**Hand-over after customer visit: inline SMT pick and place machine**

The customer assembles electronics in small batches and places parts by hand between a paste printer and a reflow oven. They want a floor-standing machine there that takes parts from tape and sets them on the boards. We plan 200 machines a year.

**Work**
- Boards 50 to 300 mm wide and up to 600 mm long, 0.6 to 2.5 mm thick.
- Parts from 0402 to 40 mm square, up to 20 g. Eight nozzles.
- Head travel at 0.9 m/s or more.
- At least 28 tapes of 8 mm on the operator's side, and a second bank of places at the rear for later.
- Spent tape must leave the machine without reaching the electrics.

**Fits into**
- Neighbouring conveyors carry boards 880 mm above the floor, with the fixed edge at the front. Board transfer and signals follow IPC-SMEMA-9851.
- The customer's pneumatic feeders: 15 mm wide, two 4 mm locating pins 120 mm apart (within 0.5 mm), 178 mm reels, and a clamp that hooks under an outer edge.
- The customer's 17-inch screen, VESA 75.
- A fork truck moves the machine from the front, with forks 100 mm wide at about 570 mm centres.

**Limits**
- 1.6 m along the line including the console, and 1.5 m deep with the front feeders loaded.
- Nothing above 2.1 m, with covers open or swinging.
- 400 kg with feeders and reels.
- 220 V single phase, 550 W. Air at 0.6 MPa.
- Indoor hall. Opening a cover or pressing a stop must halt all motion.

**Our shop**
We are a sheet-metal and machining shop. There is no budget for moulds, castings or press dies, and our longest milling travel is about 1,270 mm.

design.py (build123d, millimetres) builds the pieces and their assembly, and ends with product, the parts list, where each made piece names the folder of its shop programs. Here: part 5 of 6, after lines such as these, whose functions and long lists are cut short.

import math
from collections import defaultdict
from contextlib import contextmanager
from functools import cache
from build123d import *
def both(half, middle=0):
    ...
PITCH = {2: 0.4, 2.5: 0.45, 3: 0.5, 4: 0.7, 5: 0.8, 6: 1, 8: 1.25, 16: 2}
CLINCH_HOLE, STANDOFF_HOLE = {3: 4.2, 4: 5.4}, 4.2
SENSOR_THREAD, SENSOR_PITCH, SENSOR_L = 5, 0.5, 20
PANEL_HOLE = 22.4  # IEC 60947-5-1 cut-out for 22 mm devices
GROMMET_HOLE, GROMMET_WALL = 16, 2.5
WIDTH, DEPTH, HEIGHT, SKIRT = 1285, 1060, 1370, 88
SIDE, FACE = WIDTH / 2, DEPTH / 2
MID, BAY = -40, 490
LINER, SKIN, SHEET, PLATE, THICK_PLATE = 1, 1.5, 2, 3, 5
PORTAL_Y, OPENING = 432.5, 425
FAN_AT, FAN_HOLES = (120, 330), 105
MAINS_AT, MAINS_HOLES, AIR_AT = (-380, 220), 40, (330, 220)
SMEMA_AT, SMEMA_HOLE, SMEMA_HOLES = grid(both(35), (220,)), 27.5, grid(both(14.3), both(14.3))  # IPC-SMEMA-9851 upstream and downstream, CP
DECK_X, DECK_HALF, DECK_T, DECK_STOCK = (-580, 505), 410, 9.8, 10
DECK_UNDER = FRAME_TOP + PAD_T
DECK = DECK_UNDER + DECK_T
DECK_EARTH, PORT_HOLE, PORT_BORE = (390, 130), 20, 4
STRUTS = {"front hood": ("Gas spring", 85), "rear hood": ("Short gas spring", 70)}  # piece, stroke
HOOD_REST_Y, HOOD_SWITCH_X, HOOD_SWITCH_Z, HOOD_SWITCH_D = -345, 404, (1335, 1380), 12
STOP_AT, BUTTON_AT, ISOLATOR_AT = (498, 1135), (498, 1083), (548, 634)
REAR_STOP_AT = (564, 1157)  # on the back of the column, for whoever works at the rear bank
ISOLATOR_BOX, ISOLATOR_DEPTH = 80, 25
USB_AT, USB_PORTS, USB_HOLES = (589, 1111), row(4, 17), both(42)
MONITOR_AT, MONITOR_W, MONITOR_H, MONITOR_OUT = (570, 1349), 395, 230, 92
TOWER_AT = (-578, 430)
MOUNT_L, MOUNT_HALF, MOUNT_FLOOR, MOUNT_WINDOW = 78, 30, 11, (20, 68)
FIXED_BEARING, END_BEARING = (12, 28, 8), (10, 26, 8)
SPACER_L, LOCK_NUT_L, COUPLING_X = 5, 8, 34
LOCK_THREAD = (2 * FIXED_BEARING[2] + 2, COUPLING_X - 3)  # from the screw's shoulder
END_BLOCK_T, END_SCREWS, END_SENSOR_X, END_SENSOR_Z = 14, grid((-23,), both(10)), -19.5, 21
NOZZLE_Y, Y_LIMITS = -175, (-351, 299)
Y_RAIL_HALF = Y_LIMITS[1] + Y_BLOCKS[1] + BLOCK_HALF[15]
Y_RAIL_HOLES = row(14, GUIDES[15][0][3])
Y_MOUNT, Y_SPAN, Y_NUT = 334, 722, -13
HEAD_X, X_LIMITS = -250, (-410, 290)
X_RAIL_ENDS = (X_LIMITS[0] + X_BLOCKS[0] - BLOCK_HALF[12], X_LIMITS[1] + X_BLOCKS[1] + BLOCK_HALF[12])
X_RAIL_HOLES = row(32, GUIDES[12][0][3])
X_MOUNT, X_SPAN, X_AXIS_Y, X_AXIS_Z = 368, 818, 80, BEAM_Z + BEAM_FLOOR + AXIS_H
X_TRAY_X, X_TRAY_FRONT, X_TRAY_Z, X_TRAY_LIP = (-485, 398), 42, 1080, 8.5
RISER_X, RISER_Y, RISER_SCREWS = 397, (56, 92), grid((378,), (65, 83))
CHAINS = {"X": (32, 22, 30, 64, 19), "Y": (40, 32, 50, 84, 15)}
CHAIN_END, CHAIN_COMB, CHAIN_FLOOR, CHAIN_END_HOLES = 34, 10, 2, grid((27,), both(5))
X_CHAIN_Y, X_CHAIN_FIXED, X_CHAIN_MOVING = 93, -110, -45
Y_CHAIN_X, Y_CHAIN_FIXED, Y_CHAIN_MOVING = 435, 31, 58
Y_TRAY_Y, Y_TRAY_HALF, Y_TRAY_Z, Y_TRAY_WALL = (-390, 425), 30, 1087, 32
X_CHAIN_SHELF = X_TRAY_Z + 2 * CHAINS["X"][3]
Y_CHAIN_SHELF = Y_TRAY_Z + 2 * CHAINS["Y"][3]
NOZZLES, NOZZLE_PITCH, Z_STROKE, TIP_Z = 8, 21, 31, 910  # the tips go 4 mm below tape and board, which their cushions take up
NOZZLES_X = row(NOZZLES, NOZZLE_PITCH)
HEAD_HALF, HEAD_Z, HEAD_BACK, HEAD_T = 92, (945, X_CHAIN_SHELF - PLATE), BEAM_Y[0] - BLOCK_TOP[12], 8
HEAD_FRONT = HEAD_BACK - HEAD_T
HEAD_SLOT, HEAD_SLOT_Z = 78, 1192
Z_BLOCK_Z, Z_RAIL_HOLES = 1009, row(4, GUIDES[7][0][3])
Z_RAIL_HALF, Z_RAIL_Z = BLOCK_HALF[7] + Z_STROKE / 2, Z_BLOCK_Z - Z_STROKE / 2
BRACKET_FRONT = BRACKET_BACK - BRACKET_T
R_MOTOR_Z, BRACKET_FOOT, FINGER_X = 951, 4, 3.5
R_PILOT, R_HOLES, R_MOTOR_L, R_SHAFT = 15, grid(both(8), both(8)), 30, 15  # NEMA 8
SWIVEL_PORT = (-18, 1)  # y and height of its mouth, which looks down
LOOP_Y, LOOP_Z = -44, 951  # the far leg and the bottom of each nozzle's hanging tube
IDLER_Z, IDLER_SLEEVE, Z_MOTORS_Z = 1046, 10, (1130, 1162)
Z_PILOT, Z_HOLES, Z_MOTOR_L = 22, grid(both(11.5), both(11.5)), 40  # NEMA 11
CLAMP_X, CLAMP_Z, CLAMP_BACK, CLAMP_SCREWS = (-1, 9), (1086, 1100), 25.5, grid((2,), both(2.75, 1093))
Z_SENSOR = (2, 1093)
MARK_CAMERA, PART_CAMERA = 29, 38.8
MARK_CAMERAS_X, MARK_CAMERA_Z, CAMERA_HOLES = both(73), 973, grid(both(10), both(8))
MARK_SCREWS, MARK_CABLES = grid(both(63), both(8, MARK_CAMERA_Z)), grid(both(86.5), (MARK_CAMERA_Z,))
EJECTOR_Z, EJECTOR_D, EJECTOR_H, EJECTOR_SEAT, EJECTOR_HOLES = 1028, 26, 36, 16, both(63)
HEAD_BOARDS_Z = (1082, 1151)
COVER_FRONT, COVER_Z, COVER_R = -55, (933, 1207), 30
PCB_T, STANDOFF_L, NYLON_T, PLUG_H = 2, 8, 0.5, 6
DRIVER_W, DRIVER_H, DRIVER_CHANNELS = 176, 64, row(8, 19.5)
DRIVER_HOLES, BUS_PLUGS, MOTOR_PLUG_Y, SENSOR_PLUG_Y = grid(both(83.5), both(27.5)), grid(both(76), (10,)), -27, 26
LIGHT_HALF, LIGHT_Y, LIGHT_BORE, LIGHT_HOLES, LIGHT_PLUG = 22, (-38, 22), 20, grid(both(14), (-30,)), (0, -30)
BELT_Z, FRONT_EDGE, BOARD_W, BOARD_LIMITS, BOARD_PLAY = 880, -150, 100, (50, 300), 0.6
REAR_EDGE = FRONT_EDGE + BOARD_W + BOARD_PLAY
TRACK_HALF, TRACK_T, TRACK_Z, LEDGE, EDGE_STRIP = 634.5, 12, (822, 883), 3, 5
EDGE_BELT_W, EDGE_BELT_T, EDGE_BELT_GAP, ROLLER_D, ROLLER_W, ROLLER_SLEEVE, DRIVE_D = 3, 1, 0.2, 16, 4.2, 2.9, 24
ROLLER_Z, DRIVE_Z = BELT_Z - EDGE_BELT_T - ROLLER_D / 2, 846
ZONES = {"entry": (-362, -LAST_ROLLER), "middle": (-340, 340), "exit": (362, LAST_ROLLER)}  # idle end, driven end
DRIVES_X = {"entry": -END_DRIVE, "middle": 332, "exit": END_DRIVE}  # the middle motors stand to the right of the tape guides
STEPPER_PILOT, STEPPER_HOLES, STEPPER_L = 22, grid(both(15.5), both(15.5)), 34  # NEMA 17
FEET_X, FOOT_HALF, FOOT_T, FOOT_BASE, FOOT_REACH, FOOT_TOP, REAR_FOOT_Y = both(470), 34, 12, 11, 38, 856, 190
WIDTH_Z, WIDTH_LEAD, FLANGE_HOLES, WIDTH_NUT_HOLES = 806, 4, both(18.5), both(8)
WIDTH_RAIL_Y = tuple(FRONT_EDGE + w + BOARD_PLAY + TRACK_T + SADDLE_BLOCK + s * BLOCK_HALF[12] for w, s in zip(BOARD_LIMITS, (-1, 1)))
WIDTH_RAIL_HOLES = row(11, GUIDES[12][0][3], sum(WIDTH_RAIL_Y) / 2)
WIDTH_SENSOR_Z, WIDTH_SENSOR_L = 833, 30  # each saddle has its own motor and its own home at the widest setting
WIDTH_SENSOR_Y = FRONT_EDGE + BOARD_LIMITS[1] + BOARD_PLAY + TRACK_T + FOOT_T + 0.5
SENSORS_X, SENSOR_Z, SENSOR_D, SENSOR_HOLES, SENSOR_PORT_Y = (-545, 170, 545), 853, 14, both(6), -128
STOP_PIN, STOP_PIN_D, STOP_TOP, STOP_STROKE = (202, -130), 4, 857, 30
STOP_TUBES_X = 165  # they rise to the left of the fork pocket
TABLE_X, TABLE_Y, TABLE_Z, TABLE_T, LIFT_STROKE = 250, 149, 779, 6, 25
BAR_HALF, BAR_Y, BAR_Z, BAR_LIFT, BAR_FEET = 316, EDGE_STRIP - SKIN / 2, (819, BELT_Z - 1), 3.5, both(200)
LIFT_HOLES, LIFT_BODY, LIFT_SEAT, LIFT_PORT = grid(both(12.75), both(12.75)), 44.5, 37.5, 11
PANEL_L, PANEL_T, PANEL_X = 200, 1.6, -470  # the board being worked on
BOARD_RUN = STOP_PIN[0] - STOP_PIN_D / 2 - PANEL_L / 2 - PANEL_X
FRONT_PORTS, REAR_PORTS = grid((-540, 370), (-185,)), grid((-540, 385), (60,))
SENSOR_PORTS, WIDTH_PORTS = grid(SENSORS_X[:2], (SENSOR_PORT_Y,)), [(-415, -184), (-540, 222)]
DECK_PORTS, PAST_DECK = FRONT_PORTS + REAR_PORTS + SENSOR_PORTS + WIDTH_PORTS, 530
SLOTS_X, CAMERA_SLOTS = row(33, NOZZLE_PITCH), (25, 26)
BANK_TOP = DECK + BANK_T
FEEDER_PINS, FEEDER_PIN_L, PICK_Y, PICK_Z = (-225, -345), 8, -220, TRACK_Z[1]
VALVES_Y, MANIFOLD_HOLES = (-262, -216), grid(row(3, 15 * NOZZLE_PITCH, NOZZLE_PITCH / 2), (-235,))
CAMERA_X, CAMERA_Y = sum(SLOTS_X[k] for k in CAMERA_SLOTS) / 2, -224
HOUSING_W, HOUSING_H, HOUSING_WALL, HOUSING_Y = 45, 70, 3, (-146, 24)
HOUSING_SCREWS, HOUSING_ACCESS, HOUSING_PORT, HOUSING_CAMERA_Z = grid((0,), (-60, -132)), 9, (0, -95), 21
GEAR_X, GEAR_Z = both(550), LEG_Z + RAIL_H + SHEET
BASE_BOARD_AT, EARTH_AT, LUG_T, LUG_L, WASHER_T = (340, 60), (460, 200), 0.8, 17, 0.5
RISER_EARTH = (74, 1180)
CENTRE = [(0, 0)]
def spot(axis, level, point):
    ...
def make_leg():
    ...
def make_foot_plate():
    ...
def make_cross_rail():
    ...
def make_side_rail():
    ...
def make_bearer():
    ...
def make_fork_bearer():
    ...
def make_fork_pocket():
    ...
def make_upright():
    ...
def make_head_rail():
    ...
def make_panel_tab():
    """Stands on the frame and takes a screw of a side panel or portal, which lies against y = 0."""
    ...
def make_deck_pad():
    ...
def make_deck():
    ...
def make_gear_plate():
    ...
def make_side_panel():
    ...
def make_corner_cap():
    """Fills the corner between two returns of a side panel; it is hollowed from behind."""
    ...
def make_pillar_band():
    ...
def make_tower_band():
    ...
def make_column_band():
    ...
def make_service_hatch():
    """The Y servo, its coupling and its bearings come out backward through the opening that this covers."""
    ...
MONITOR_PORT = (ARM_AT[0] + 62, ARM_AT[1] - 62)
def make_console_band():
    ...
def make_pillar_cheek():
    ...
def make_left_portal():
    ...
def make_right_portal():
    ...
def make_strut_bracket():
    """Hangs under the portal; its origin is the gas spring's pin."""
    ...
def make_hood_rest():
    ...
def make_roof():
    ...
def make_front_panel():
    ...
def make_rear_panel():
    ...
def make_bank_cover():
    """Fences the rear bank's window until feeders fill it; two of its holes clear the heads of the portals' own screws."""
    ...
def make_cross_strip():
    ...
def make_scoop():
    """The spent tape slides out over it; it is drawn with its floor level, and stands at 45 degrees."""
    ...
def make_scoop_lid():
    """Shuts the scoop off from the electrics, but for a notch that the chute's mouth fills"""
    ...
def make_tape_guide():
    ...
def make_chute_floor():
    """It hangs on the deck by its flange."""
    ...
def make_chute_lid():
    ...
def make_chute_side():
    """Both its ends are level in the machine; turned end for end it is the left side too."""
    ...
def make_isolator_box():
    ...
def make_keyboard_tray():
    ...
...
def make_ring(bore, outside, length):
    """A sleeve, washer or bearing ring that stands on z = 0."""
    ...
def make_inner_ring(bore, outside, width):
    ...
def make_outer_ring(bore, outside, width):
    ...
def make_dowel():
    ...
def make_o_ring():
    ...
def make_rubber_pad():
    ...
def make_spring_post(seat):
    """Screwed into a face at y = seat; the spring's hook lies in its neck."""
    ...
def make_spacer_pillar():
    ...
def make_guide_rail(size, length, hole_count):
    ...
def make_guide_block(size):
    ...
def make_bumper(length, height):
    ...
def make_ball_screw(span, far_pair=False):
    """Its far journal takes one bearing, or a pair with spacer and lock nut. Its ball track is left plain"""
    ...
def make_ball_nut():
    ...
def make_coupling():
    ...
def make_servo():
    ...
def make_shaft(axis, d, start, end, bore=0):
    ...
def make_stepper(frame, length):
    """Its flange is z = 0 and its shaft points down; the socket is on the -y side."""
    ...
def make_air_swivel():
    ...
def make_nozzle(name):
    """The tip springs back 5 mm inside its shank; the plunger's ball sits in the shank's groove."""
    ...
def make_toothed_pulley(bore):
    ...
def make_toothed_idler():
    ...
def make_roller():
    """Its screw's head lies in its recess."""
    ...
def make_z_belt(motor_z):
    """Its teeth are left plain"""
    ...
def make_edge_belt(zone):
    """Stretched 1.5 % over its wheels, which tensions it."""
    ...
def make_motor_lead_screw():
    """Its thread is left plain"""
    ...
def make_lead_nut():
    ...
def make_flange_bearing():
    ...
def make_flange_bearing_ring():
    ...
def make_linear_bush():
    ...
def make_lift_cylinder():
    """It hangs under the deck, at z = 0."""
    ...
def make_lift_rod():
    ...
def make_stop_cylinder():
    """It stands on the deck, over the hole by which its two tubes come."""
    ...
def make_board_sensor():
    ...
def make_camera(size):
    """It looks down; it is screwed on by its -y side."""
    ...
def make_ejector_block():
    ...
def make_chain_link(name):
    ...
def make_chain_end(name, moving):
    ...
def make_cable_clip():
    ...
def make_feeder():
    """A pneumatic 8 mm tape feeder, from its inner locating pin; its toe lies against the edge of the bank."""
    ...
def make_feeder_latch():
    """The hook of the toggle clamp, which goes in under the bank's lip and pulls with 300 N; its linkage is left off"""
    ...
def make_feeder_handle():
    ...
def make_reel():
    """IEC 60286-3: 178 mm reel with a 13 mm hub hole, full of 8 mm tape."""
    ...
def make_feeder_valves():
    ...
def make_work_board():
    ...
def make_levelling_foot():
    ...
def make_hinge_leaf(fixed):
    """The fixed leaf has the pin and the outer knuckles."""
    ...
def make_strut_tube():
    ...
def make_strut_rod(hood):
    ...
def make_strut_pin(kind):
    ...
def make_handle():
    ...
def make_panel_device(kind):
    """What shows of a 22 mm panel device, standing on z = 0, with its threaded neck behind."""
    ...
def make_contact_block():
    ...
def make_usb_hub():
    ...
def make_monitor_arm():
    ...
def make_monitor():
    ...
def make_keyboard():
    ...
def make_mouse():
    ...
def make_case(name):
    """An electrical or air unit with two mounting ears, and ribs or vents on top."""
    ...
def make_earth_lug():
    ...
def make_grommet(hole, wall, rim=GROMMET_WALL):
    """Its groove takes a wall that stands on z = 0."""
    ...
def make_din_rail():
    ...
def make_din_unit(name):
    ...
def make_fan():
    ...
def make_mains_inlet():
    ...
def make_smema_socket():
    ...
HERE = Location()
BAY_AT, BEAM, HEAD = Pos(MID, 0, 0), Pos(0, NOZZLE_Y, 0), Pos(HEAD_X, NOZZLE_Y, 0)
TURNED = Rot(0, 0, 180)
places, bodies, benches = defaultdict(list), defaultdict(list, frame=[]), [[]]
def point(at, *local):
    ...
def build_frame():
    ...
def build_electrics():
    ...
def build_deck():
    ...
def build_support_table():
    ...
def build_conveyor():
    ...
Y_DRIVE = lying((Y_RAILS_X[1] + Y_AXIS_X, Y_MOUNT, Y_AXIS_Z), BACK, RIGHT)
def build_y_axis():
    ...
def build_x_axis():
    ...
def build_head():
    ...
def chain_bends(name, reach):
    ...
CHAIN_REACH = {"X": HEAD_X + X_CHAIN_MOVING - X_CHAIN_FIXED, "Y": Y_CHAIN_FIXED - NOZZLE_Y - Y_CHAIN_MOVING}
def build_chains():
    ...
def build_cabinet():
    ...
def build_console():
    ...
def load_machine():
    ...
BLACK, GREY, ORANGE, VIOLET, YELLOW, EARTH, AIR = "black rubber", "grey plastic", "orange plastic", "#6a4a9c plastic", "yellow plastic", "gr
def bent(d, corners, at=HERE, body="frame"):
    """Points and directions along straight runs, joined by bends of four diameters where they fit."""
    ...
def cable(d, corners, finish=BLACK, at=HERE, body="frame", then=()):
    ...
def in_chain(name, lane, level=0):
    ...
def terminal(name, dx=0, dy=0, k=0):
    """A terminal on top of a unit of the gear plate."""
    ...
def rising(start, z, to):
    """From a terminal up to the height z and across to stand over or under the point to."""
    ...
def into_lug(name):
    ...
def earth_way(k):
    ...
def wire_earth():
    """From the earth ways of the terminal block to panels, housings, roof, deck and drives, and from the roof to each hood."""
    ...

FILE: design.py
def wire_base():
    def link(d, start, end, z, finish=BLACK):
        cable(d, [*rising(start, z, end), end], finish)

    inlet, air = ((MID - x, PORTAL_Y + SKIN - depth, z) for (x, z), depth in ((MAINS_AT, 22), (AIR_AT, 14)))
    isolator = (ISOLATOR_AT[0], ISOLATOR_DEPTH - FACE + 14, ISOLATOR_AT[1] - 16)
    cable(8, [inlet, (inlet[0], 372, inlet[2]), (inlet[0], 372, 330), (540, 300, 330), (540, isolator[1], 330), (540, isolator[1], isolator[2])])
    start = terminal("Breaker", 0, -32)
    cable(8, [*rising(start, 345, (520, 200)), (520, -420, 345), (556, isolator[1], 400), (556, isolator[1], isolator[2])])
    cable(3, [(inlet[0] + 8, *inlet[1:]), (inlet[0] + 8, 360, inlet[2]), (EARTH_AT[0], 345, GEAR_Z + 30), *into_lug("supply")], EARTH)
    link(6, terminal("Breaker", 0, 32), terminal("Mains filter", 26, 12), 290)
    for k in range(2):
        link(6, terminal("Mains filter", -26 + 10 * k, -16), terminal("Power supply", 95, 30, k), 250)
    link(5, terminal("Power supply", 95, -30, 0), terminal("Contactor", -14, -32), 275)
    link(5, terminal("Contactor", -14, 32), terminal("Contactor", 0, 32), 270)
    link(5, terminal("Contactor", 0, -32), terminal("Terminal block", -20, -32), 285)
    link(5, terminal("Power supply", 95, -30, 1), terminal("Terminal block", -8, 32), 315)
    link(4, terminal("Terminal block", 4, 32), terminal("Safety relay", 0, 32), 275)
    link(3, terminal("Safety relay", 0, 14), terminal("Contactor", 0, 10), 275)
    link(3, terminal("Safety relay", 6, 32), terminal("Computer", 70, 55), 292, GREY)
    link(5, terminal("Terminal block", 4, -32), terminal("Computer", 85, 55), 262)
    link(5, terminal("Terminal block", 16, -32), terminal("Driver board", *BUS_PLUGS[1]), 240)
    link(4, terminal("Computer", 85, 35), terminal("Driver board", *BUS_PLUGS[0]), 230, GREY)
    for channel, dy in zip(DRIVER_CHANNELS[6:], both(10)):
        link(3, terminal("Driver board", channel, SENSOR_PLUG_Y), terminal("Valve pair", 24, dy), 220 + dy / 2)
    link(8, terminal("Air regulator", -14, 0), terminal("Dump valve", 14, 10), 280, AIR)
    link(8, terminal("Dump valve", 14, -10), terminal("Valve pair", -26, 10), 300, AIR)
    link(3, terminal("Safety relay", -6, 14), terminal("Dump valve", -14, 12), 325, YELLOW)
    for k in range(2):
        link(7, terminal("Mains filter", -26 + 10 * k, 4), terminal("Servo drive", -60, 10, k), 335 + 9 * k)
        link(4, terminal("Safety relay", 12 * k - 6, 4), terminal("Servo drive", -30, 10, k), 328, YELLOW)
        link(5, terminal("Computer", 85, 15 - 20 * k), terminal("Servo drive", -45, -10, k), 320, GREY)
    regulator = terminal("Air regulator", -14, 10)
    cable(8, [air, (air[0], 340, air[2]), (air[0], 340, 300), (*regulator[:2], 300), regulator], AIR)
    cable(3, [*rising(terminal("Terminal block", 24, 32), 320, (MID - FAN_AT[0], 380)), (MID - FAN_AT[0], PORTAL_Y - 23, 320)])
    for k, (x, z) in enumerate(SMEMA_AT):
        socket = (MID - x, PORTAL_Y + SKIN - 12, z)
        cable(5, [*rising(terminal("Computer", 10 - 40 * k, 55), 280, (socket[0], 370)), (socket[0], 370, z), socket], GREY)

    # The console, the hood switches and the signal tower
    def up_column(d, start, z, x, y, *rest, finish=BLACK):
        cable(d, [*rising(start, z, (x, -300)), (x, y, z), *rest], finish)

    up_column(4, terminal("Safety relay", 0, -32), 360, STOP_AT[0], -455, (STOP_AT[0], -455, STOP_AT[1]), (STOP_AT[0], SKIN + 28 - FACE, STOP_AT[1]))
    x, z = REAR_STOP_AT
    cable(4, [*rising(terminal("Safety relay", -6, -32), 392, (540, 330)), (540, 485, 392), (590, 485, 480), (590, 485, z - 90), (x, 470, z - 50), (x, 470, z), (x, FACE - SKIN - 28, z)])
    up_column(3, terminal("Safety relay", 6, -32), 368, BUTTON_AT[0], -475, (BUTTON_AT[0], -475, BUTTON_AT[1]), (BUTTON_AT[0], SKIN + 14 - FACE, BUTTON_AT[1]))
    up_column(4, terminal("Computer", 45, -55), 376, 510, -484, (510, -484, 850), (USB_AT[0], -484, 950), (USB_AT[0], -484, USB_AT[1]), (USB_AT[0], SKIN + 22 - FACE, USB_AT[1]), finish=GREY)
    (x, z), screen = MONITOR_PORT, -FACE - MONITOR_OUT - 10
    up_column(7, terminal("Computer", 30, -55), 386, 520, -475, (520, -475, 850), (x, -475, 950), (x, -475, z), (x, -570, z), (x + 70, screen, z - 22), (x + 70, screen, MONITOR_AT[1] - 75))
    for y, lane in zip(both(HOOD_REST_Y)[::-1], (0, 8)):
        x, z = MID + HOOD_SWITCH_X, HOOD_SWITCH_Z[0] - 24
        up_column(3, terminal("Safety relay", 0, -14 + lane), 402 + lane, 468 + lane, -470, (468 + lane, -470, z), (468 + lane, y, z), (x, y, z), (x, y, HOOD_SWITCH_Z[0]))
    x, y = TOWER_AT
    cable(5, [*rising(terminal("Computer", -85, 55), 350, (-546, 300)), (-546, 490, 350), (-546, 490, 1240), (x, y, 1300), (x, y, HEIGHT - 14)])

    # Feeder valves and upward camera: up beside the tape chute, then in above it
    def round_chute(d, start, z, side, lane, height, *rest, finish=BLACK):
        way = [point(BAY_AT * side, *p) for p in ((370 + lane, -320, z), (370 + lane, -320, height), (*rest[0][:2], height), *rest)]
        cable(d, [*rising(start, z, way[0]), *way[1:]], finish)

    for k, side in enumerate((HERE, TURNED)):
        for d, start, z, lane, x, finish in ((8, terminal("Dump valve", 14 - 28 * k, 0), 420, 0, 310, AIR), (5, terminal("Computer", -85, 35 - 20 * k), 432, 10, 285, GREY)):
            round_chute(d, start, z, side, lane, 700 - lane, (x, -320, DECK - 6), (x, VALVES_Y[0], DECK - 6), finish=finish)
    x, y, top, port_y = CAMERA_X, CAMERA_Y + HOUSING_PORT[1], BANK_TOP + HOUSING_H, CAMERA_Y + HOUSING_SCREWS[0][1]
    round_chute(5, terminal("Computer", -85, -5), 444, HERE, 20, 680, (x, y, BANK_TOP + 28), (x, CAMERA_Y - PART_CAMERA / 2, BANK_TOP + 28), finish=GREY)
    light = [(x + 4.2, y, top - 30), (x, port_y, top - 22), (x, port_y, top + 14), (x, CAMERA_Y + LIGHT_PLUG[1], top + PLUG_H)]
    round_chute(2.5, terminal("Driver board", DRIVER_CHANNELS[5], SENSOR_PLUG_Y), 452, HERE, 28, 672, *light)

    # Cylinders and conveyor
    def from_board(d, channel, plug_y, z, *way, finish=BLACK, then=()):
        cable(d, [*rising(terminal("Driver board", DRIVER_CHANNELS[channel], plug_y), z, way[0]), *way], finish, then=then)

    for dx, z in zip(both(5), (DECK_UNDER - 8, DECK_UNDER + 8 - LIFT_BODY)):
        cable(4, [*rising(terminal("Valve pair", dx, 12), 460, (dx, -60)), (dx, -60, z), (dx, -18, z)], AIR)
        valve, port = terminal("Valve pair", dx, -12), (STOP_PIN[0] + dx / 2, STOP_PIN[1])
        past_fork = (STOP_TUBES_X + dx, valve[1])
        cable(4, [*rising(valve, 468 + dx, past_fork), (*past_fork, 620), (*port, 690), (*port, DECK)], AIR)
    for k, x in enumerate(SENSORS_X):
        rise = [(x, SENSOR_PORT_Y, SENSOR_Z - 50), *((x, FRONT_EDGE + SENSOR_D - 3.5, SENSOR_Z - below) for below in (25, 6))]
        from_board(3, k, SENSOR_PLUG_Y, 476 + 5 * k, *rise, finish=GREY)
    for k, (x, front, rear) in enumerate(zip(DRIVES_X.values(), *([*ports, (PAST_DECK, ports[0][1])] for ports in (FRONT_PORTS, REAR_PORTS)))):
        y = FRONT_EDGE - TRACK_T - STEPPER_L + 4
        from_board(4, k, MOTOR_PLUG_Y, 490 + 6 * k, (*front, DECK + 22), (x, y, DECK + 34), (x, y, DRIVE_Z - 24))
        y = REAR_EDGE + TRACK_T + STEPPER_L - 4
        loop = bent(4, [(x, y + 150, DECK + 20), (x, y, DECK + 20), (x, y, DRIVE_Z - 24)], body="width")
        from_board(4, 3 + k, MOTOR_PLUG_Y, 508 + 5 * k, (*rear, DECK + 20), (rear[0], 150, DECK + 20), then=loop)
    y = FRONT_EDGE - TRACK_T - FOOT_T - STEPPER_L + 4
    for k, (x, motor, sensor) in enumerate(zip(FEET_X, (WIDTH_PORTS[0], (PAST_DECK, y)), (WIDTH_PORTS[1], (PAST_DECK, WIDTH_PORTS[1][1])))):
        from_board(4, 6 + k, MOTOR_PLUG_Y, 484, (*motor, WIDTH_Z + 48), (x, y, WIDTH_Z + 48), (x, y, WIDTH_Z + 24))
        from_board(3, 3 + k, SENSOR_PLUG_Y, 464, (*sensor, WIDTH_SENSOR_Z), (x, sensor[1], WIDTH_SENSOR_Z), (x, WIDTH_SENSOR_Y + WIDTH_SENSOR_L, WIDTH_SENSOR_Z), finish=GREY)

    # The Y servo and its home sensor
    for d, along, dx, finish in ((7, 60, 45, ORANGE), (6, 99, 60, VIOLET)):
        socket = point(Y_DRIVE, MOUNT_L + along, -40, 0)
        cable(d, [*rising(terminal("Servo drive", dx, 10, 1), 300 + dx * 2, (socket[0], 340)), (*socket[:2], 300 + dx * 2), socket], finish)
    x, y, z = point(Y_DRIVE, END_SENSOR_X - Y_SPAN, 0, END_SENSOR_Z)
    up_column(3, terminal("Servo drive", 30, -10, 1), 318, x, -445, (x, -445, z), (x, y, z), finish=GREY)


def wire_gantry():
    """From the gear plate up the right side, through the Y chain to the beam, and through the X chain to the head."""
    lower, upper = Y_TRAY_Z + CHAINS["Y"][1] / 2, Y_CHAIN_SHELF + CHAINS["Y"][1] / 2
    behind, tray, top = RISER_Y[1] + 21, X_TRAY_Z + 4, X_CHAIN_SHELF + CHAINS["X"][1] / 2

    def to_beam(k, d, start, lane, level, finish, onward, then=()):
        x, y = Y_CHAIN_X + lane, 430 - 7 * k
        feed = [*rising(start, 410 + 9 * k, (530, y - 130)), (530, y - 130, 800), (588, y, 900), (588, y, lower + level), (x, y, lower + level), (x, Y_CHAIN_FIXED + CHAIN_END, lower + level)]
        beam = bent(d, [(x, Y_CHAIN_MOVING + CHAIN_END, upper - level), (x, behind, upper - level), *onward], BEAM, "beam")
        cable(d, feed, finish, then=in_chain("Y", lane, level) + beam + list(then))

    def along_tray(k, lane, y):
        return [(Y_CHAIN_X + lane, behind, 1215), (386, behind, 1165 - 7 * k), (386, y, 1165 - 7 * k), (386, y, 1092), (345, y, tray)]

    front, inlet = COVER_FRONT + 9, (BUS_PLUGS[0][0], HEAD_BOARDS_Z[1] - BUS_PLUGS[0][1])
    camera = lambda x: [(x, -30, HEAD_SLOT_Z), (x, front, HEAD_SLOT_Z - 30), (x, front, MARK_CAMERA_Z), (x, HEAD_BACK, MARK_CAMERA_Z)]
    to_head = (
        (6, terminal("Terminal block", 26, -32), -14, 47.5, -6.5, 0, BLACK, [(-58, -30, HEAD_SLOT_Z), (-58, front, 1165), (inlet[0], front, inlet[1]), (inlet[0], HEAD_PLUGS_Y, inlet[1])]),
        (4, terminal("Computer", -85, -25), -7, 53, 0, 2.3, GREY, [(-65, -30, HEAD_SLOT_Z), *camera(MARK_CABLES[1][0])]),
        (4, terminal("Computer", -85, -45), -7, 57.5, 0, -2.3, GREY, [(-65, -8, HEAD_SLOT_Z), (-80, front + 6, HEAD_SLOT_Z - 6), *camera(MARK_CABLES[0][0])[1:]]),
        (6, terminal("Air regulator", -14, -10), 0, 63, 6.5, 0, AIR, [(-72, front + 2, HEAD_SLOT_Z), (-72, front + 2, 1090), (-72, -34, EJECTOR_Z + EJECTOR_H / 2)]),
    )
    for k, (d, start, y_lane, clipped, lane, level, finish, inside) in enumerate(to_head):
        y, turn, slot_x = X_CHAIN_Y + lane, X_CHAIN_FIXED - CHAIN_END - 80, inside[0][0]
        z = X_TRAY_Z + CHAINS["X"][1] / 2 + level
        u_turn = [(turn, clipped, tray), (turn, y, z), (X_CHAIN_FIXED - CHAIN_END, y, z)]
        head = bent(d, [(X_CHAIN_MOVING - CHAIN_END, y, top - level), (slot_x - 42, y, top - level), (slot_x - 42, 66, HEAD_SLOT_Z + 4), (slot_x, 52, HEAD_SLOT_Z), *inside], HEAD, "head")
        to_beam(k, d, start, y_lane, level, finish, along_tray(k, y_lane, clipped) + u_turn, in_chain("X", lane, level) + head)
    sensor = point(Pos(X_MOUNT, X_AXIS_Y, X_AXIS_Z), END_SENSOR_X - X_SPAN, 0, END_SENSOR_Z)
    end = X_TRAY_X[0] - 16
    to_beam(4, 3, terminal("Servo drive", 30, -10), 0, 7, GREY, along_tray(4, 0, 68.5) + [(end + 60, 68.5, tray), (end, sensor[1], tray + 8), (end, *sensor[1:]), sensor])
    for k, (d, along, dx, lane, finish) in enumerate(((6, 99, 60, 7, VIOLET), (7, 60, 45, 14, ORANGE)), 5):
        x, z = X_MOUNT + MOUNT_L + along, 1160 - 10 * (k - 5)
        to_beam(k, d, terminal("Servo drive", dx, 10), lane, 0, finish, [(Y_CHAIN_X + lane, behind, z), (x, behind, z), (x, 12, z), (x, 12, X_AXIS_Z), (x, X_AXIS_Y - 40, X_AXIS_Z)])
    lug = (RISER_X + 2.5, RISER_EARTH[0] + LUG_L - 4, RISER_EARTH[1])
    to_beam(7, 3, earth_way(8), -14, 7, EARTH, [(Y_CHAIN_X - 14, behind, lug[2]), (lug[0], behind, lug[2]), lug])

def wire_head():
    board, (r_board, z_board) = HEAD_PLUGS_Y, HEAD_BOARDS_Z
    head = dict(at=HEAD, body="head")
    x, z = BUS_PLUGS[1]
    cable(4, [(x, board, z_board - z), (x, board - 18, z_board - z), (x, board - 18, r_board + z), (x, board, r_board + z)], **head)
    for n, ((x, z), channel) in enumerate(zip(Z_MOTORS, DRIVER_CHANNELS), 1):
        socket_y, edge = HEAD_BACK + Z_MOTOR_L - 4, math.copysign(HEAD_HALF - 1, x)
        cable(3, [(x, socket_y, z + 17), (x, socket_y, HEAD_SLOT_Z + 2), (channel, board - 10, HEAD_SLOT_Z + 2), (channel, board - 10, z_board - MOTOR_PLUG_Y), (channel, board, z_board - MOTOR_PLUG_Y)], **head)
        plug = [(channel + 4, board - 16, z) for z in (HEAD_SLOT_Z + 2, z_board - SENSOR_PLUG_Y)]
        cable(2, [(x + 3, socket_y, z + 17), (x + 3, socket_y, HEAD_SLOT_Z + 2), *plug, (channel + 4, board, z_board - SENSOR_PLUG_Y)], VIOLET, **head)
        sx, sz = x + Z_SENSOR[0], Z_SENSOR[1]
        way = [(sx, CLAMP_BACK + 0.5 + SENSOR_L, sz), (sx, 58, sz), (sx, 58, sz + 16), (edge, 58, sz + 16), (edge, 58, HEAD_SLOT_Z - 2), (edge * 0.8, 44, HEAD_SLOT_Z - 2), (edge * 0.8, board - 16, HEAD_SLOT_Z - 2)]
        cable(2, [*way, (channel, board - 16, z_board - SENSOR_PLUG_Y), (channel, board, z_board - SENSOR_PLUG_Y)], GREY, **head)
        cable(2, [(channel, board, r_board + SENSOR_PLUG_Y), (channel, board - 16, r_board + SENSOR_PLUG_Y), (channel, board - 16, r_board - 20), (x + 4, -36, EJECTOR_Z + 40), (x + 4, -36, EJECTOR_Z + EJECTOR_H / 2)], GREY, **head)
        # The R motor's lead and the vacuum tube hang in loops, which roll as the nozzle goes down
        socket, beside, (mouth_y, mouth) = R_MOTOR_Z + R_MOTOR_L - 4, x + 3.6, SWIVEL_PORT
        lead = bent(3, [(beside, -38, LOOP_Z - 10), (beside, -25, LOOP_Z - 10), (beside, -25, socket), (beside, -13, socket)], HEAD, f"z{n}")
        cable(3, [(channel, board, r_board + MOTOR_PLUG_Y), (channel, -49, r_board + MOTOR_PLUG_Y), (beside, -49, EJECTOR_Z - 14), (beside, -49, LOOP_Z + 10)], then=lead, **head)
        loop = bent(4, [(x, (LOOP_Y + mouth_y) / 2, LOOP_Z), (x, mouth_y, LOOP_Z), (x, mouth_y, R_MOTOR_Z + R_MOTOR_L + mouth)], HEAD, f"z{n}")
        outlet = EJECTOR_Z - EJECTOR_H / 2
        cable(4, [(x, -37, outlet), (x, -37, outlet - 8), (x, LOOP_Y, outlet - 28), (x, LOOP_Y, LOOP_Z + 16)], AIR, then=loop, **head)




def gantry_moves(start, end, seconds, **also):
    count, moves = math.ceil(max(abs(b - a) for a, b in zip(start, end)) / 20), []
    for k in range(1, count + 1):
        x, y = (a + (b - a) * k / count - home for a, b, home in zip(start, end, (HEAD_X, NOZZLE_Y)))
        move = {"x": round(x, 2), "y": round(y, 2), **{name: round(a + (b - a) * k / count, 2) for name, (a, b) in also.items()}}
        for name, shift in (("X", x), ("Y", -y)):
            bends = zip(chain_bends(name, CHAIN_REACH[name]), chain_bends(name, CHAIN_REACH[name] + shift))
            move.update({f"{name} link {n}": round(b - a, 3) for n, (a, b) in enumerate(list(bends)[:-1], 1) if n != 3})
        moves.append({"move": move, "seconds": round(seconds / count, 3), "steady": True})
    return moves


def show():

    def dip(*nozzles, to=BELT_Z + PANEL_T + 0.4):
        return [{"move": {f"z{n}": z for n in nozzles}, "seconds": 0.25} for z in (to - TIP_Z, 0)]

    home, pick, camera = (HEAD_X, NOZZLE_Y), (MID + SLOTS_X[4] - NOZZLES_X[0], PICK_Y), (MID + CAMERA_X, CAMERA_Y)
    places_on_board = [(PANEL_X + BOARD_RUN, FRONT_EDGE + 30), (PANEL_X + BOARD_RUN + 10, FRONT_EDGE + 70)]
    belts = {f"{side} belt {zone}": round(BOARD_RUN / (DRIVE_D / 2 + EDGE_BELT_T) * 180 / math.pi) for side in ("front", "rear") for zone in ZONES}
    return [
        {"move": {"stop pin": STOP_STROKE}, "seconds": 0.2},
        {"move": {"board": BOARD_RUN, **belts}, "seconds": 1.2},
        {"move": {"table": LIFT_STROKE - BAR_LIFT + BELT_Z - BAR_Z[1]}, "seconds": 0.2},  # until the bars meet the board; they go on to lift it under the lips
        *gantry_moves(home, pick, 0.3),
        *dip(*range(1, NOZZLES + 1), to=PICK_Z),
        *gantry_moves(pick, camera, 1, **{f"r{n}": (0, 180) for n in range(1, NOZZLES + 1)}),
        *gantry_moves(camera, places_on_board[0], 0.4),
        *dip(1, 3, 5, 7),
        *gantry_moves(*places_on_board, 0.2),
        *dip(2, 4, 6, 8),
        *gantry_moves(places_on_board[1], (HEAD_X + 100, 200), 0.9),
        *gantry_moves((HEAD_X + 100, 200), home, 0.9),
    ]


# ---------------------------------------------------------------- Materials, finishes and the names of bought units

FRAME_STEEL, SHEET_STEEL, ALLOY, SHEET_ALLOY = "mild steel S235", "steel DC01", "aluminium 6061-T6", "aluminium 5052-H32"
GALVANISED = "galvanised steel DX51D"
WHITE, DARK, ANODISED, BRIGHT = "white paint", "#222326 paint", "black anodised aluminium", "aluminium"
SERVO = "AC servo motor 400 W, 1.27 N m, 3000 rpm, 60 mm flange, 23-bit absolute multi-turn encoder"
Z_STEPPER = "closed-loop stepper motor NEMA 11, 0.06 N m, 0.67 A, with encoder"
R_STEPPER = "hollow-shaft stepper motor NEMA 8, 0.02 N m, 0.6 A, with sealed air swivel"
BELT_STEPPER = "stepper motor NEMA 17, 0.3 N m, 1 A"
WIDTH_STEPPER = "stepper motor NEMA 17, 0.3 N m, 1 A, with lead screw Tr8 x 4 and flange nut"
X_DRAG_CHAIN, Y_DRAG_CHAIN = "drag chain 18 x 20, R60, with strain relief combs", "drag chain 28 x 40, R75, with strain relief combs"
FEEDER = "pneumatic tape feeder 8 mm with toggle clamp and reel holder"
TOWER = "three-colour signal tower with buzzer, 24 V 4 W"
GAS_SPRING, SHORT_GAS_SPRING = (f"gas spring 250 N, {stroke} mm stroke, damped over its whole extension, with eyes" for _, stroke in STRUTS.values())
Y_BALL_SCREW, X_BALL_SCREW = (f"ball screw 16 x 20, C5, {reach + COUPLING_X + 11} long, with nut" for reach in (Y_SPAN + END_BEARING[2] + 1, X_SPAN + LOCK_THREAD[1]))
LIFT_CYLINDER = f"compact air cylinder, bore 20, stroke {LIFT_STROKE}, double acting"
STOP_CYLINDER = f"miniature air cylinder, bore 10, stroke {STOP_STROKE}, double acting, on a foot"
ROLLER = "flanged belt roller on a ball bearing, 16 x 4.2, bore 3"
STANDARDS = {"Screw": "ISO4762", "Button screw": "ISO7380", "Set screw": "ISO4026", "Nut": "ISO4032", "Stud": "STUD"}


def made(name, material, finish):
    return {name: {"folder": name.lower().replace(" ", "_"), "material": material, "finish": finish}}


def bought(name, material, finish, grams, threads=None):
    return {"bought": name, "material": material, "finish": finish, "grams": grams, **({"threads": threads} if threads else {})}


def female(axis, span, d, points=CENTRE, pitch=None):
    return [{"male": False, "d": d, "pitch": pitch or PITCH[d], "from": list(spot(axis, span[0], p)), "to": list(spot(axis, span[1], p))} for p in points]


def male(axis, span, d, pitch=None):
    return [{**thread, "male": True} for thread in female(axis, span, d, pitch=pitch)]


NECK = male("z", (0, -14), 22, 1)


if __name__ == "__main__":
    build_frame()
    build_electrics()
    build_deck()
    build_support_table()
    build_conveyor()
    build_y_axis()
    build_x_axis()
    build_head()
    build_chains()
    build_cabinet()
    build_console()
    load_machine()
    wire_base()
    wire_earth()
    wire_gantry()
    wire_head()

    assembly = Compound(children=[
        *[at * make_leg() for at in places["Leg"]],  # Leg
        *[at * make_foot_plate() for at in places["Foot plate"]],  # Foot plate
        *[at * make_cross_rail() for at in places["Cross rail"]],  # Cross rail
        *[at * make_side_rail() for at in places["Side rail"]],  # Side rail
        *[at * make_bearer() for at in places["Bearer"]],  # Bearer
        *[at * make_fork_bearer() for at in places["Fork bearer"]],  # Fork bearer
        *[at * make_fork_pocket() for at in places["Fork pocket"]],  # Fork pocket
        *[at * make_upright() for at in places["Upright"]],  # Upright
        *[at * make_head_rail() for at in places["Head rail"]],  # Head rail
        *[at * make_panel_tab() for at in places["Panel tab"]],  # Panel tab
        *[at * make_deck_pad() for at in places["Deck pad"]],  # Deck pad
        *[at * make_deck() for at in places["Deck"]],  # Deck
        *[at * make_gear_plate() for at in places["Gear plate"]],  # Gear plate
        *[at * make_side_panel() for at in places["Side panel"]],  # Side panel
        *[at * make_corner_cap() for at in places["Corner cap"]],  # Corner cap
        *[at * make_pillar_band() for at in places["Pillar band"]],  # Pillar band
        *[at * make_tower_band() for at in places["Tower band"]],  # Tower band
        *[at * make_column_band() for at in places["Column band"]],  # Column band
        *[at * make_service_hatch() for at in places["Service hatch"]],  # Service hatch
        *[at * make_console_band() for at in places["Console band"]],  # Console band
        *[at * make_pillar_cheek() for at in places["Pillar cheek"]],  # Pillar cheek
        *[at * make_left_portal() for at in places["Left portal"]],  # Left portal
        *[at * make_right_portal() for at in places["Right portal"]],  # Right portal
        *[at * make_strut_bracket() for at in places["Strut bracket"]],  # Strut bracket
        *[at * make_hood_rest() for at in places["Hood rest"]],  # Hood rest
        *[at * make_roof() for at in places["Roof"]],  # Roof
        *[at * make_front_panel() for at in places["Front panel"]],  # Front panel
        *[at * make_rear_panel() for at in places["Rear panel"]],  # Rear panel
        *[at * make_bank_cover() for at in places["Bank cover"]],  # Bank cover
        *[at * make_cross_strip() for at in places["Cross strip"]],  # Cross strip
        *[at * make_scoop() for at in places["Scoop"]],  # Scoop
        *[at * make_scoop_lid() for at in places["Scoop lid"]],  # Scoop lid
        *[at * make_tape_guide() for at in places["Tape guide"]],  # Tape guide
        *[at * make_chute_floor() for at in places["Chute floor"]],  # Chute floor
        *[at * make_chute_side() for at in places["Chute side"]],  # Chute side
        *[at * make_chute_lid() for at in places["Chute lid"]],  # Chute lid
        *[at * make_isolator_box() for at in places["Isolator box"]],  # Isolator box
        *[at * make_keyboard_tray() for at in places["Keyboard tray"]],  # Keyboard tray
        *[at * make_mouse_box() for at in places["Mouse box"]],  # Mouse box
        *[at * make_hood_middle() for at in places["Hood middle"]],  # Hood middle
        *[at * make_hood_left() for at in places["Hood left"]],  # Hood left
        *[at * make_hood_right() for at in places["Hood right"]],  # Hood right
        *[at * make_hood_rib() for at in places["Hood rib"]],  # Hood rib
        *[at * make_hood_cheek() for at in places["Hood cheek"]],  # Hood cheek
        *[at * make_hood_lip() for at in places["Hood lip"]],  # Hood lip
        *[at * make_window() for at in places["Window"]],  # Window
        *[at * make_post() for at in places["Post"]],  # Post
        *[at * make_y_guide_beam() for at in places["Y guide beam"]],  # Y guide beam
        *[at * make_y_drive_beam() for at in places["Y drive beam"]],  # Y drive beam
        *[at * make_guide_carriage() for at in places["Guide carriage"]],  # Guide carriage
        *[at * make_drive_carriage() for at in places["Drive carriage"]],  # Drive carriage
        *[at * make_x_beam() for at in places["X beam"]],  # X beam
        *[at * make_motor_mount() for at in places["Motor mount"]],  # Motor mount
        *[at * make_bearing_retainer() for at in places["Bearing retainer"]],  # Bearing retainer
        *[at * make_end_block() for at in places["End block"]],  # End block
        *[at * make_x_end_block() for at in places["X end block"]],  # X end block
        *[at * make_y_nut_bracket() for at in places["Y nut bracket"]],  # Y nut bracket
        *[at * make_x_nut_bracket() for at in places["X nut bracket"]],  # X nut bracket
        *[at * make_x_chain_tray() for at in places["X chain tray"]],  # X chain tray
        *[at * make_chain_riser() for at in places["Chain riser"]],  # Chain riser
        *[at * make_y_chain_tray() for at in places["Y chain tray"]],  # Y chain tray
        *[at * make_head_plate() for at in places["Head plate"]],  # Head plate
        *[at * make_z_stop_bar() for at in places["Z stop bar"]],  # Z stop bar
        *[at * make_z_bracket() for at in places["Z bracket"]],  # Z bracket
        *[at * make_belt_clamp() for at in places["Belt clamp"]],  # Belt clamp
        *[at * make_nozzle_holder() for at in places["Nozzle holder"]],  # Nozzle holder
        *[at * make_return_spring() for at in places["Return spring"]],  # Return spring
        *[at * make_board_carrier() for at in places["Board carrier"]],  # Board carrier
        *[at * make_chain_shelf() for at in places["Chain shelf"]],  # Chain shelf
        *[at * make_head_cover() for at in places["Head cover"]],  # Head cover
        *[at * make_head_face() for at in places["Head face"]],  # Head face
        *[at * make_driver_board() for at in places["Driver board"]],  # Driver board
        *[at * make_conveyor_rail() for at in places["Conveyor rail"]],  # Conveyor rail
        *[at * make_rail_lip() for at in places["Rail lip"]],  # Rail lip
        *[at * make_drive_pulley() for at in places["Drive pulley"]],  # Drive pulley
        *[at * make_rail_foot() for at in places["Rail foot"]],  # Rail foot
        *[at * make_width_saddle() for at in places["Width saddle"]],  # Width saddle
        *[at * make_clamp_bar() for at in places["Clamp bar"]],  # Clamp bar
        *[at * make_clamp_guide() for at in places["Clamp guide"]],  # Clamp guide
        *[at * make_support_table() for at in places["Support table"]],  # Support table
        *[at * make_support_pin() for at in places["Support pin"]],  # Support pin
        *[at * make_guide_post() for at in places["Guide post"]],  # Guide post
        *[at * make_feeder_bank() for at in places["Feeder bank"]],  # Feeder bank
        *[at * make_camera_housing() for at in places["Camera housing"]],  # Camera housing
        *[at * make_light_board() for at in places["Light board"]],  # Light board
        *[at * make_reject_box() for at in places["Reject box"]],  # Reject box
        *[at * make_part_tray() for at in places["Part tray"]],  # Part tray
        *[at * make_levelling_foot() for at in places["Levelling foot"]],  # Levelling foot
        *[at * make_shaft("z", 92, 0, 6) for at in places["Foot pad"]],  # Foot pad
        *[at * make_guide_rail(15, 2 * Y_RAIL_HALF, len(Y_RAIL_HOLES)) for at in places["Y rail"]],  # Y rail
        *[at * make_guide_block(15) for at in places["Block 15"]],  # Block 15
        *[at * make_guide_rail(12, X_RAIL_ENDS[1] - X_RAIL_ENDS[0], len(X_RAIL_HOLES)) for at in places["X rail"]],  # X rail
        *[at * make_guide_rail(12, WIDTH_RAIL_Y[1] - WIDTH_RAIL_Y[0], len(WIDTH_RAIL_HOLES)) for at in places["Width rail"]],  # Width rail
        *[at * make_guide_block(12) for at in places["Block 12"]],  # Block 12
        *[at * make_guide_rail(7, 2 * Z_RAIL_HALF, len(Z_RAIL_HOLES)) for at in places["Z rail"]],  # Z rail
        *[at * make_guide_block(7) for at in places["Block 7"]],  # Block 7
        *[at * make_bumper(32, 20) for at in places["Y bumper"]],  # Y bumper
        *[at * make_bumper(50, 12) for at in places["X bumper"]],  # X bumper
        *[at * make_ball_screw(Y_SPAN) for at in places["Y ball screw"]],  # Y ball screw
        *[at * make_ball_nut() for at in places["Y ball nut"]],  # Y ball nut
        *[at * make_ball_screw(X_SPAN, far_pair=True) for at in places["X ball screw"]],  # X ball screw
        *[at * make_ball_nut() for at in places["X ball nut"]],  # X ball nut
        *[at * make_outer_ring(*FIXED_BEARING) for at in places["Thrust bearing outer"]],  # Thrust bearing outer
        *[at * make_inner_ring(*FIXED_BEARING) for at in places["Thrust bearing inner"]],  # Thrust bearing inner
        *[at * make_outer_ring(*END_BEARING) for at in places["End bearing outer"]],  # End bearing outer
        *[at * make_inner_ring(*END_BEARING) for at in places["End bearing inner"]],  # End bearing inner
        *[at * make_ring(12.1, 17, SPACER_L) for at in places["Bearing spacer"]],  # Bearing spacer
        *[at * make_thin_nut(FIXED_BEARING[0], 17, LOCK_NUT_L) for at in places["Lock nut"]],  # Lock nut
        *[at * make_coupling() for at in places["Coupling"]],  # Coupling
        *[at * make_servo() for at in places["Servo"]],  # Servo
        *[at * make_shaft("x", 14, -30, 79) for at in places["Servo shaft"]],  # Servo shaft
        *[at * make_shaft("z", SENSOR_THREAD, 0, SENSOR_L) for at in places["Home sensor"]],  # Home sensor
        *[at * make_shaft("z", SENSOR_THREAD, 0, SENSOR_L) for at in places["Z home sensor"]],  # Z home sensor
        *[at * make_shaft("z", SENSOR_THREAD, 0, WIDTH_SENSOR_L) for at in places["Width home sensor"]],  # Width home sensor
        *[at * make_thin_nut(SENSOR_THREAD, 7, 2.5) for at in places["Sensor nut"]],  # Sensor nut
        *[at * make_stepper(28, Z_MOTOR_L) for at in places["Z motor"]],  # Z motor
        *[at * make_shaft("z", 5, -24, Z_MOTOR_L - 3) for at in places["Z motor shaft"]],  # Z motor shaft
        *[at * make_toothed_pulley(5) for at in places["Z pulley"]],  # Z pulley
        *[at * make_toothed_idler() for at in places["Idler"]],  # Idler
        *[at * make_ring(3.1, 5.6, IDLER_SLEEVE) for at in places["Idler sleeve"]],  # Idler sleeve
        *[at * make_z_belt(Z_MOTORS_Z[0]) for at in places["Short Z belt"]],  # Short Z belt
        *[at * make_z_belt(Z_MOTORS_Z[1]) for at in places["Long Z belt"]],  # Long Z belt
        *[at * make_spring_post(HEAD_FRONT) for at in places["Upper spring post"]],  # Upper spring post
        *[at * make_spring_post(BRACKET_FRONT) for at in places["Lower spring post"]],  # Lower spring post
        *[at * make_stepper(20, R_MOTOR_L) for at in places["R motor"]],  # R motor
        *[at * make_shaft("z", 5, -R_SHAFT, R_MOTOR_L + 4, 2.5) for at in places["R motor shaft"]],  # R motor shaft
        *[at * make_air_swivel() for at in places["Air swivel"]],  # Air swivel
        *[at * make_nozzle("Fine nozzle") for at in places["Fine nozzle"]],  # Fine nozzle
        *[at * make_nozzle("Small nozzle") for at in places["Small nozzle"]],  # Small nozzle
        *[at * make_nozzle("Medium nozzle") for at in places["Medium nozzle"]],  # Medium nozzle
        *[at * make_nozzle("Large nozzle") for at in places["Large nozzle"]],  # Large nozzle
        *[at * make_ball_plunger() for at in places["Ball plunger"]],  # Ball plunger
        *[at * make_o_ring() for at in places["O-ring"]],  # O-ring
        *[at * make_camera(MARK_CAMERA) for at in places["Mark camera"]],  # Mark camera
        *[at * make_camera(PART_CAMERA) for at in places["Part camera"]],  # Part camera
        *[at * make_ejector_block() for at in places["Ejector block"]],  # Ejector block
        *[at * make_spacer_pillar() for at in places["Spacer pillar"]],  # Spacer pillar
        *[at * make_chain_link("X") for at in places["X chain link"]],  # X chain link
        *[at * make_chain_end("X", False) for at in places["X chain fixed end"]],  # X chain fixed end
        *[at * make_chain_end("X", True) for at in places["X chain moving end"]],  # X chain moving end
        *[at * make_chain_link("Y") for at in places["Y chain link"]],  # Y chain link
        *[at * make_chain_end("Y", False) for at in places["Y chain fixed end"]],  # Y chain fixed end
        *[at * make_chain_end("Y", True) for at in places["Y chain moving end"]],  # Y chain moving end
        *[at * make_cable_clip() for at in places["Cable clip"]],  # Cable clip
        *[at * make_stepper(42, STEPPER_L) for at in places["Belt motor"]],  # Belt motor
        *[at * make_shaft("z", 5, -24, STEPPER_L - 3) for at in places["Belt motor shaft"]],  # Belt motor shaft
        *[at * make_roller() for at in places["Roller"]],  # Roller
        *[at * make_ring(3.1, 5.6, ROLLER_SLEEVE) for at in places["Roller sleeve"]],  # Roller sleeve
        *[at * make_edge_belt("middle") for at in places["Middle belt"]],  # Middle belt
        *[at * make_edge_belt("exit") for at in places["End belt"]],  # End belt
        *[at * make_stepper(42, STEPPER_L) for at in places["Width motor"]],  # Width motor
        *[at * make_motor_lead_screw() for at in places["Width motor screw"]],  # Width motor screw
        *[at * make_lead_nut() for at in places["Width motor nut"]],  # Width motor nut
        *[at * make_flange_bearing() for at in places["Flange bearing"]],  # Flange bearing
        *[at * make_flange_bearing_ring() for at in places["Flange bearing ring"]],  # Flange bearing ring
        *[at * make_linear_bush() for at in places["Linear bush"]],  # Linear bush
        *[at * make_lift_cylinder() for at in places["Lift cylinder"]],  # Lift cylinder
        *[at * make_lift_rod() for at in places["Lift piston"]],  # Lift piston
        *[at * make_stop_cylinder() for at in places["Stop cylinder"]],  # Stop cylinder
        *[at * make_shaft("z", STOP_PIN_D, 10, STOP_TOP - DECK) for at in places["Stop pin"]],  # Stop pin
        *[at * make_board_sensor() for at in places["Board sensor"]],  # Board sensor
        *[at * make_feeder_valves() for at in places["Feeder valves"]],  # Feeder valves
        *[at * make_feeder() for at in places["Feeder"]],  # Feeder
        *[at * make_feeder_handle() for at in places["Feeder handle"]],  # Feeder handle
        *[at * make_feeder_latch() for at in places["Feeder latch"]],  # Feeder latch
        *[at * make_reel() for at in places["Reel"]],  # Reel
        *[at * make_work_board() for at in places["Work board"]],  # Work board
        *[at * make_case("Computer") for at in places["Computer"]],  # Computer
        *[at * make_case("Servo drive") for at in places["Servo drive"]],  # Servo drive
        *[at * make_case("Power supply") for at in places["Power supply"]],  # Power supply
        *[at * make_case("Mains filter") for at in places["Mains filter"]],  # Mains filter
        *[at * make_case("Air regulator") for at in places["Air regulator"]],  # Air regulator
        *[at * make_case("Valve pair") for at in places["Valve pair"]],  # Valve pair
        *[at * make_case("Dump valve") for at in places["Dump valve"]],  # Dump valve
        *[at * make_din_rail() for at in places["DIN rail"]],  # DIN rail
        *[at * make_din_unit("Breaker") for at in places["Breaker"]],  # Breaker
        *[at * make_din_unit("Contactor") for at in places["Contactor"]],  # Contactor
        *[at * make_din_unit("Safety relay") for at in places["Safety relay"]],  # Safety relay
        *[at * make_din_unit("Terminal block") for at in places["Terminal block"]],  # Terminal block
        *[at * make_earth_lug() for at in places["Earth lug"]],  # Earth lug
        *[at * make_ring(4.3, 9, WASHER_T) for at in places["Spring washer"]],  # Spring washer
        *[at * make_grommet(GROMMET_HOLE, SKIN) for at in places["Console grommet"]],  # Console grommet
        *[at * make_grommet(GROMMET_HOLE, HOUSING_WALL) for at in places["Camera grommet"]],  # Camera grommet
        *[at * make_grommet(HOUSING_ACCESS, HOUSING_WALL) for at in places["Light grommet"]],  # Light grommet
        *[at * make_grommet(PORT_HOLE, DECK_T, (PORT_HOLE - PORT_BORE) / 2) for at in places["Deck grommet"]],  # Deck grommet
        *[at * make_grommet(GROMMET_HOLE, TABLE_T) for at in places["Table grommet"]],  # Table grommet
        *[at * make_fan() for at in places["Fan"]],  # Fan
        *[at * make_mains_inlet() for at in places["Mains inlet"]],  # Mains inlet
        *[at * make_smema_socket() for at in places["SMEMA socket"]],  # SMEMA socket
        *[at * make_panel_device("air") for at in places["Air inlet"]],  # Air inlet
        *[at * make_panel_device("isolator") for at in places["Isolator"]],  # Isolator
        *[at * make_ring(PANEL_HOLE, 68, 2) for at in places["Isolator plate"]],  # Isolator plate
        *[at * make_panel_device("stop") for at in places["Stop button"]],  # Stop button
        *[at * make_ring(PANEL_HOLE, 50, 1) for at in places["Stop ring"]],  # Stop ring
        *[at * make_panel_device("button") for at in places["Power button"]],  # Power button
        *[at * make_contact_block() for at in places["Contact block"]],  # Contact block
        *[at * make_thin_nut(22, 28, 6) for at in places["Panel nut"]],  # Panel nut
        *[at * make_usb_hub() for at in places["USB hub"]],  # USB hub
        *[at * make_panel_device("tower") for at in places["Signal tower"]],  # Signal tower
        *[at * make_shaft("z", 46, 150, 272) for at in places["Signal lamps"]],  # Signal lamps
        *[at * make_shaft("z", 51, 272, 281) for at in places["Signal tower cap"]],  # Signal tower cap
        *[at * make_shaft("z", HOOD_SWITCH_D, *HOOD_SWITCH_Z) for at in places["Hood switch"]],  # Hood switch
        *[at * make_thin_nut(HOOD_SWITCH_D, 17, 4) for at in places["Switch nut"]],  # Switch nut
        *[at * make_rubber_pad() for at in places["Hood pad"]],  # Hood pad
        *[at * make_hinge_leaf(True) for at in places["Hinge roof leaf"]],  # Hinge roof leaf
        *[at * make_hinge_leaf(False) for at in places["Hinge hood leaf"]],  # Hinge hood leaf
        *[at * make_strut_tube() for at in places["Gas spring"]],  # Gas spring
        *[at * make_strut_rod("front hood") for at in places["Gas spring rod"]],  # Gas spring rod
        *[at * make_strut_tube() for at in places["Short gas spring"]],  # Short gas spring
        *[at * make_strut_rod("rear hood") for at in places["Short gas spring rod"]],  # Short gas spring rod
        *[at * make_strut_pin("tube") for at in places["Hood pin"]],  # Hood pin
        *[at * make_strut_pin("rod") for at in places["Frame pin"]],  # Frame pin
        *[at * make_handle() for at in places["Handle"]],  # Handle
        *[at * make_monitor_arm() for at in places["Monitor arm"]],  # Monitor arm
        *[at * make_monitor() for at in places["Monitor"]],  # Monitor
        *[at * make_keyboard() for at in places["Keyboard"]],  # Keyboard
        *[at * make_mouse() for at in places["Mouse"]],  # Mouse
        *[at * make_dowel() for at in places["Dowel"]],  # Dowel
        *[at * make_ring(3, STANDOFF_HOLE, STANDOFF_L) for at in places["Standoff"]],  # Standoff
        *[at * make_clinch_nut(3) for at in places["Clinch nut M3"]],  # Clinch nut M3
        *[at * make_clinch_nut(4) for at in places["Clinch nut M4"]],  # Clinch nut M4
        *[at * make_rivet_nut(4) for at in places["Rivet nut M4"]],  # Rivet nut M4
        *[at * make_rivet_nut(6) for at in places["Rivet nut M6"]],  # Rivet nut M6
        *[at * make_ring(3.2, 7, WASHER_T) for at in places["Washer M3"]],  # Washer M3
        *[at * make_ring(4.3, 9, 0.8) for at in places["Washer M4"]],  # Washer M4
        *[at * make_ring(3.2, 7, NYLON_T) for at in places["Nylon washer"]],  # Nylon washer
        *[at * make_button_screw(3, 6) for at in places["Button screw M3x6"]],  # Button screw M3x6
        *[at * make_button_screw(3, 8) for at in places["Button screw M3x8"]],  # Button screw M3x8
        *[at * make_button_screw(3, 10) for at in places["Button screw M3x10"]],  # Button screw M3x10
        *[at * make_button_screw(3, 16) for at in places["Button screw M3x16"]],  # Button screw M3x16
        *[at * make_button_screw(4, 6) for at in places["Button screw M4x6"]],  # Button screw M4x6
        *[at * make_button_screw(4, 8) for at in places["Button screw M4x8"]],  # Button screw M4x8
        *[at * make_button_screw(4, 12) for at in places["Button screw M4x12"]],  # Button screw M4x12
        *[at * make_button_screw(4, 16) for at in places["Button screw M4x16"]],  # Button screw M4x16
        *[at * make_button_screw(4, 30) for at in places["Button screw M4x30"]],  # Button screw M4x30

        *[at * make_button_screw(6, 12) for at in places["Button screw M6x12"]],  # Button screw M6x12
        *[at * make_button_screw(6, 30) for at in places["Button screw M6x30"]],  # Button screw M6x30
        *[at * make_nut(3) for at in places["Nut M3"]],  # Nut M3
        *[at * make_nut(4) for at in places["Nut M4"]],  # Nut M4
        *[at * make_nut(16) for at in places["Nut M16"]],  # Nut M16
        *[at * make_screw(2, 6) for at in places["Screw M2x6"]],  # Screw M2x6
        *[at * make_screw(2, 8) for at in places["Screw M2x8"]],  # Screw M2x8
        *[at * make_screw(2, 10) for at in places["Screw M2x10"]],  # Screw M2x10
        *[at * make_screw(2.5, 12) for at in places["Screw M2.5x12"]],  # Screw M2.5x12
        *[at * make_screw(3, 8) for at in places["Screw M3x8"]],  # Screw M3x8
        *[at * make_screw(3, 10) for at in places["Screw M3x10"]],  # Screw M3x10
        *[at * make_screw(3, 12) for at in places["Screw M3x12"]],  # Screw M3x12
        *[at * make_screw(3, 20) for at in places["Screw M3x20"]],  # Screw M3x20
        *[at * make_screw(4, 6) for at in places["Screw M4x6"]],  # Screw M4x6
        *[at * make_screw(4, 10) for at in places["Screw M4x10"]],  # Screw M4x10
        *[at * make_screw(4, 12) for at in places["Screw M4x12"]],  # Screw M4x12
        *[at * make_screw(4, 14) for at in places["Screw M4x14"]],  # Screw M4x14
        *[at * make_screw(4, 16) for at in places["Screw M4x16"]],  # Screw M4x16
        *[at * make_screw(4, 20) for at in places["Screw M4x20"]],  # Screw M4x20
        *[at * make_screw(5, 12) for at in places["Screw M5x12"]],  # Screw M5x12
        *[at * make_screw(5, 16) for at in places["Screw M5x16"]],  # Screw M5x16
        *[at * make_screw(5, 18) for at in places["Screw M5x18"]],  # Screw M5x18
        *[at * make_screw(5, 20) for at in places["Screw M5x20"]],  # Screw M5x20
        *[at * make_screw(5, 25) for at in places["Screw M5x25"]],  # Screw M5x25
        *[at * make_screw(5, 45) for at in places["Screw M5x45"]],  # Screw M5x45
        *[at * make_screw(6, 8) for at in places["Screw M6x8"]],  # Screw M6x8
        *[at * make_screw(6, 16) for at in places["Screw M6x16"]],  # Screw M6x16
        *[at * make_screw(6, 40) for at in places["Screw M6x40"]],  # Screw M6x40
        *[at * make_screw(8, 25) for at in places["Screw M8x25"]],  # Screw M8x25
        *[at * make_set_screw(3, 3) for at in places["Set screw M3x3"]],  # Set screw M3x3
        *[at * make_set_screw(3, 4) for at in places["Set screw M3x4"]],  # Set screw M3x4
        *[at * make_set_screw(3, 10) for at in places["Set screw M3x10"]],  # Set screw M3x10
        *[at * make_stud(3, 8) for at in places["Stud M3x8"]],  # Stud M3x8
        *[at * make_stud(4, 10) for at in places["Stud M4x10"]],  # Stud M4x10
    ])

    product = {
        "name": "SMT pick and place machine with eight nozzles",
        "yearly": 200,
        "pieces": {
            **made("Leg", FRAME_STEEL, WHITE),
            **made("Foot plate", FRAME_STEEL, WHITE),
            **made("Cross rail", FRAME_STEEL, WHITE),
            **made("Side rail", FRAME_STEEL, WHITE),
            **made("Bearer", FRAME_STEEL, WHITE),
            **made("Fork bearer", FRAME_STEEL, WHITE),
            **made("Fork pocket", FRAME_STEEL, DARK),
            **made("Upright", FRAME_STEEL, WHITE),
            **made("Head rail", FRAME_STEEL, WHITE),
            **made("Panel tab", SHEET_STEEL, WHITE),
            **made("Deck pad", FRAME_STEEL, WHITE),
            **made("Deck", FRAME_STEEL, DARK),
            **made("Gear plate", GALVANISED, "zinc steel"),
            **made("Side panel", SHEET_STEEL, WHITE),
            **made("Corner cap", FRAME_STEEL, WHITE),
            **made("Pillar band", SHEET_STEEL, WHITE),
            **made("Tower band", SHEET_STEEL, WHITE),
            **made("Column band", SHEET_STEEL, WHITE),
            **made("Service hatch", SHEET_STEEL, WHITE),
            **made("Console band", SHEET_STEEL, WHITE),
            **made("Pillar cheek", SHEET_STEEL, WHITE),
            **made("Left portal", SHEET_STEEL, WHITE),
            **made("Right portal", SHEET_STEEL, WHITE),
            **made("Strut bracket", FRAME_STEEL, WHITE),
            **made("Hood rest", SHEET_STEEL, WHITE),
            **made("Roof", SHEET_STEEL, WHITE),
            **made("Front panel", SHEET_STEEL, DARK),
            **made("Rear panel", SHEET_STEEL, DARK),
            **made("Bank cover", SHEET_STEEL, DARK),
            **made("Cross strip", SHEET_STEEL, WHITE),
            **made("Scoop", SHEET_STEEL, DARK),
            **made("Scoop lid", SHEET_STEEL, DARK),
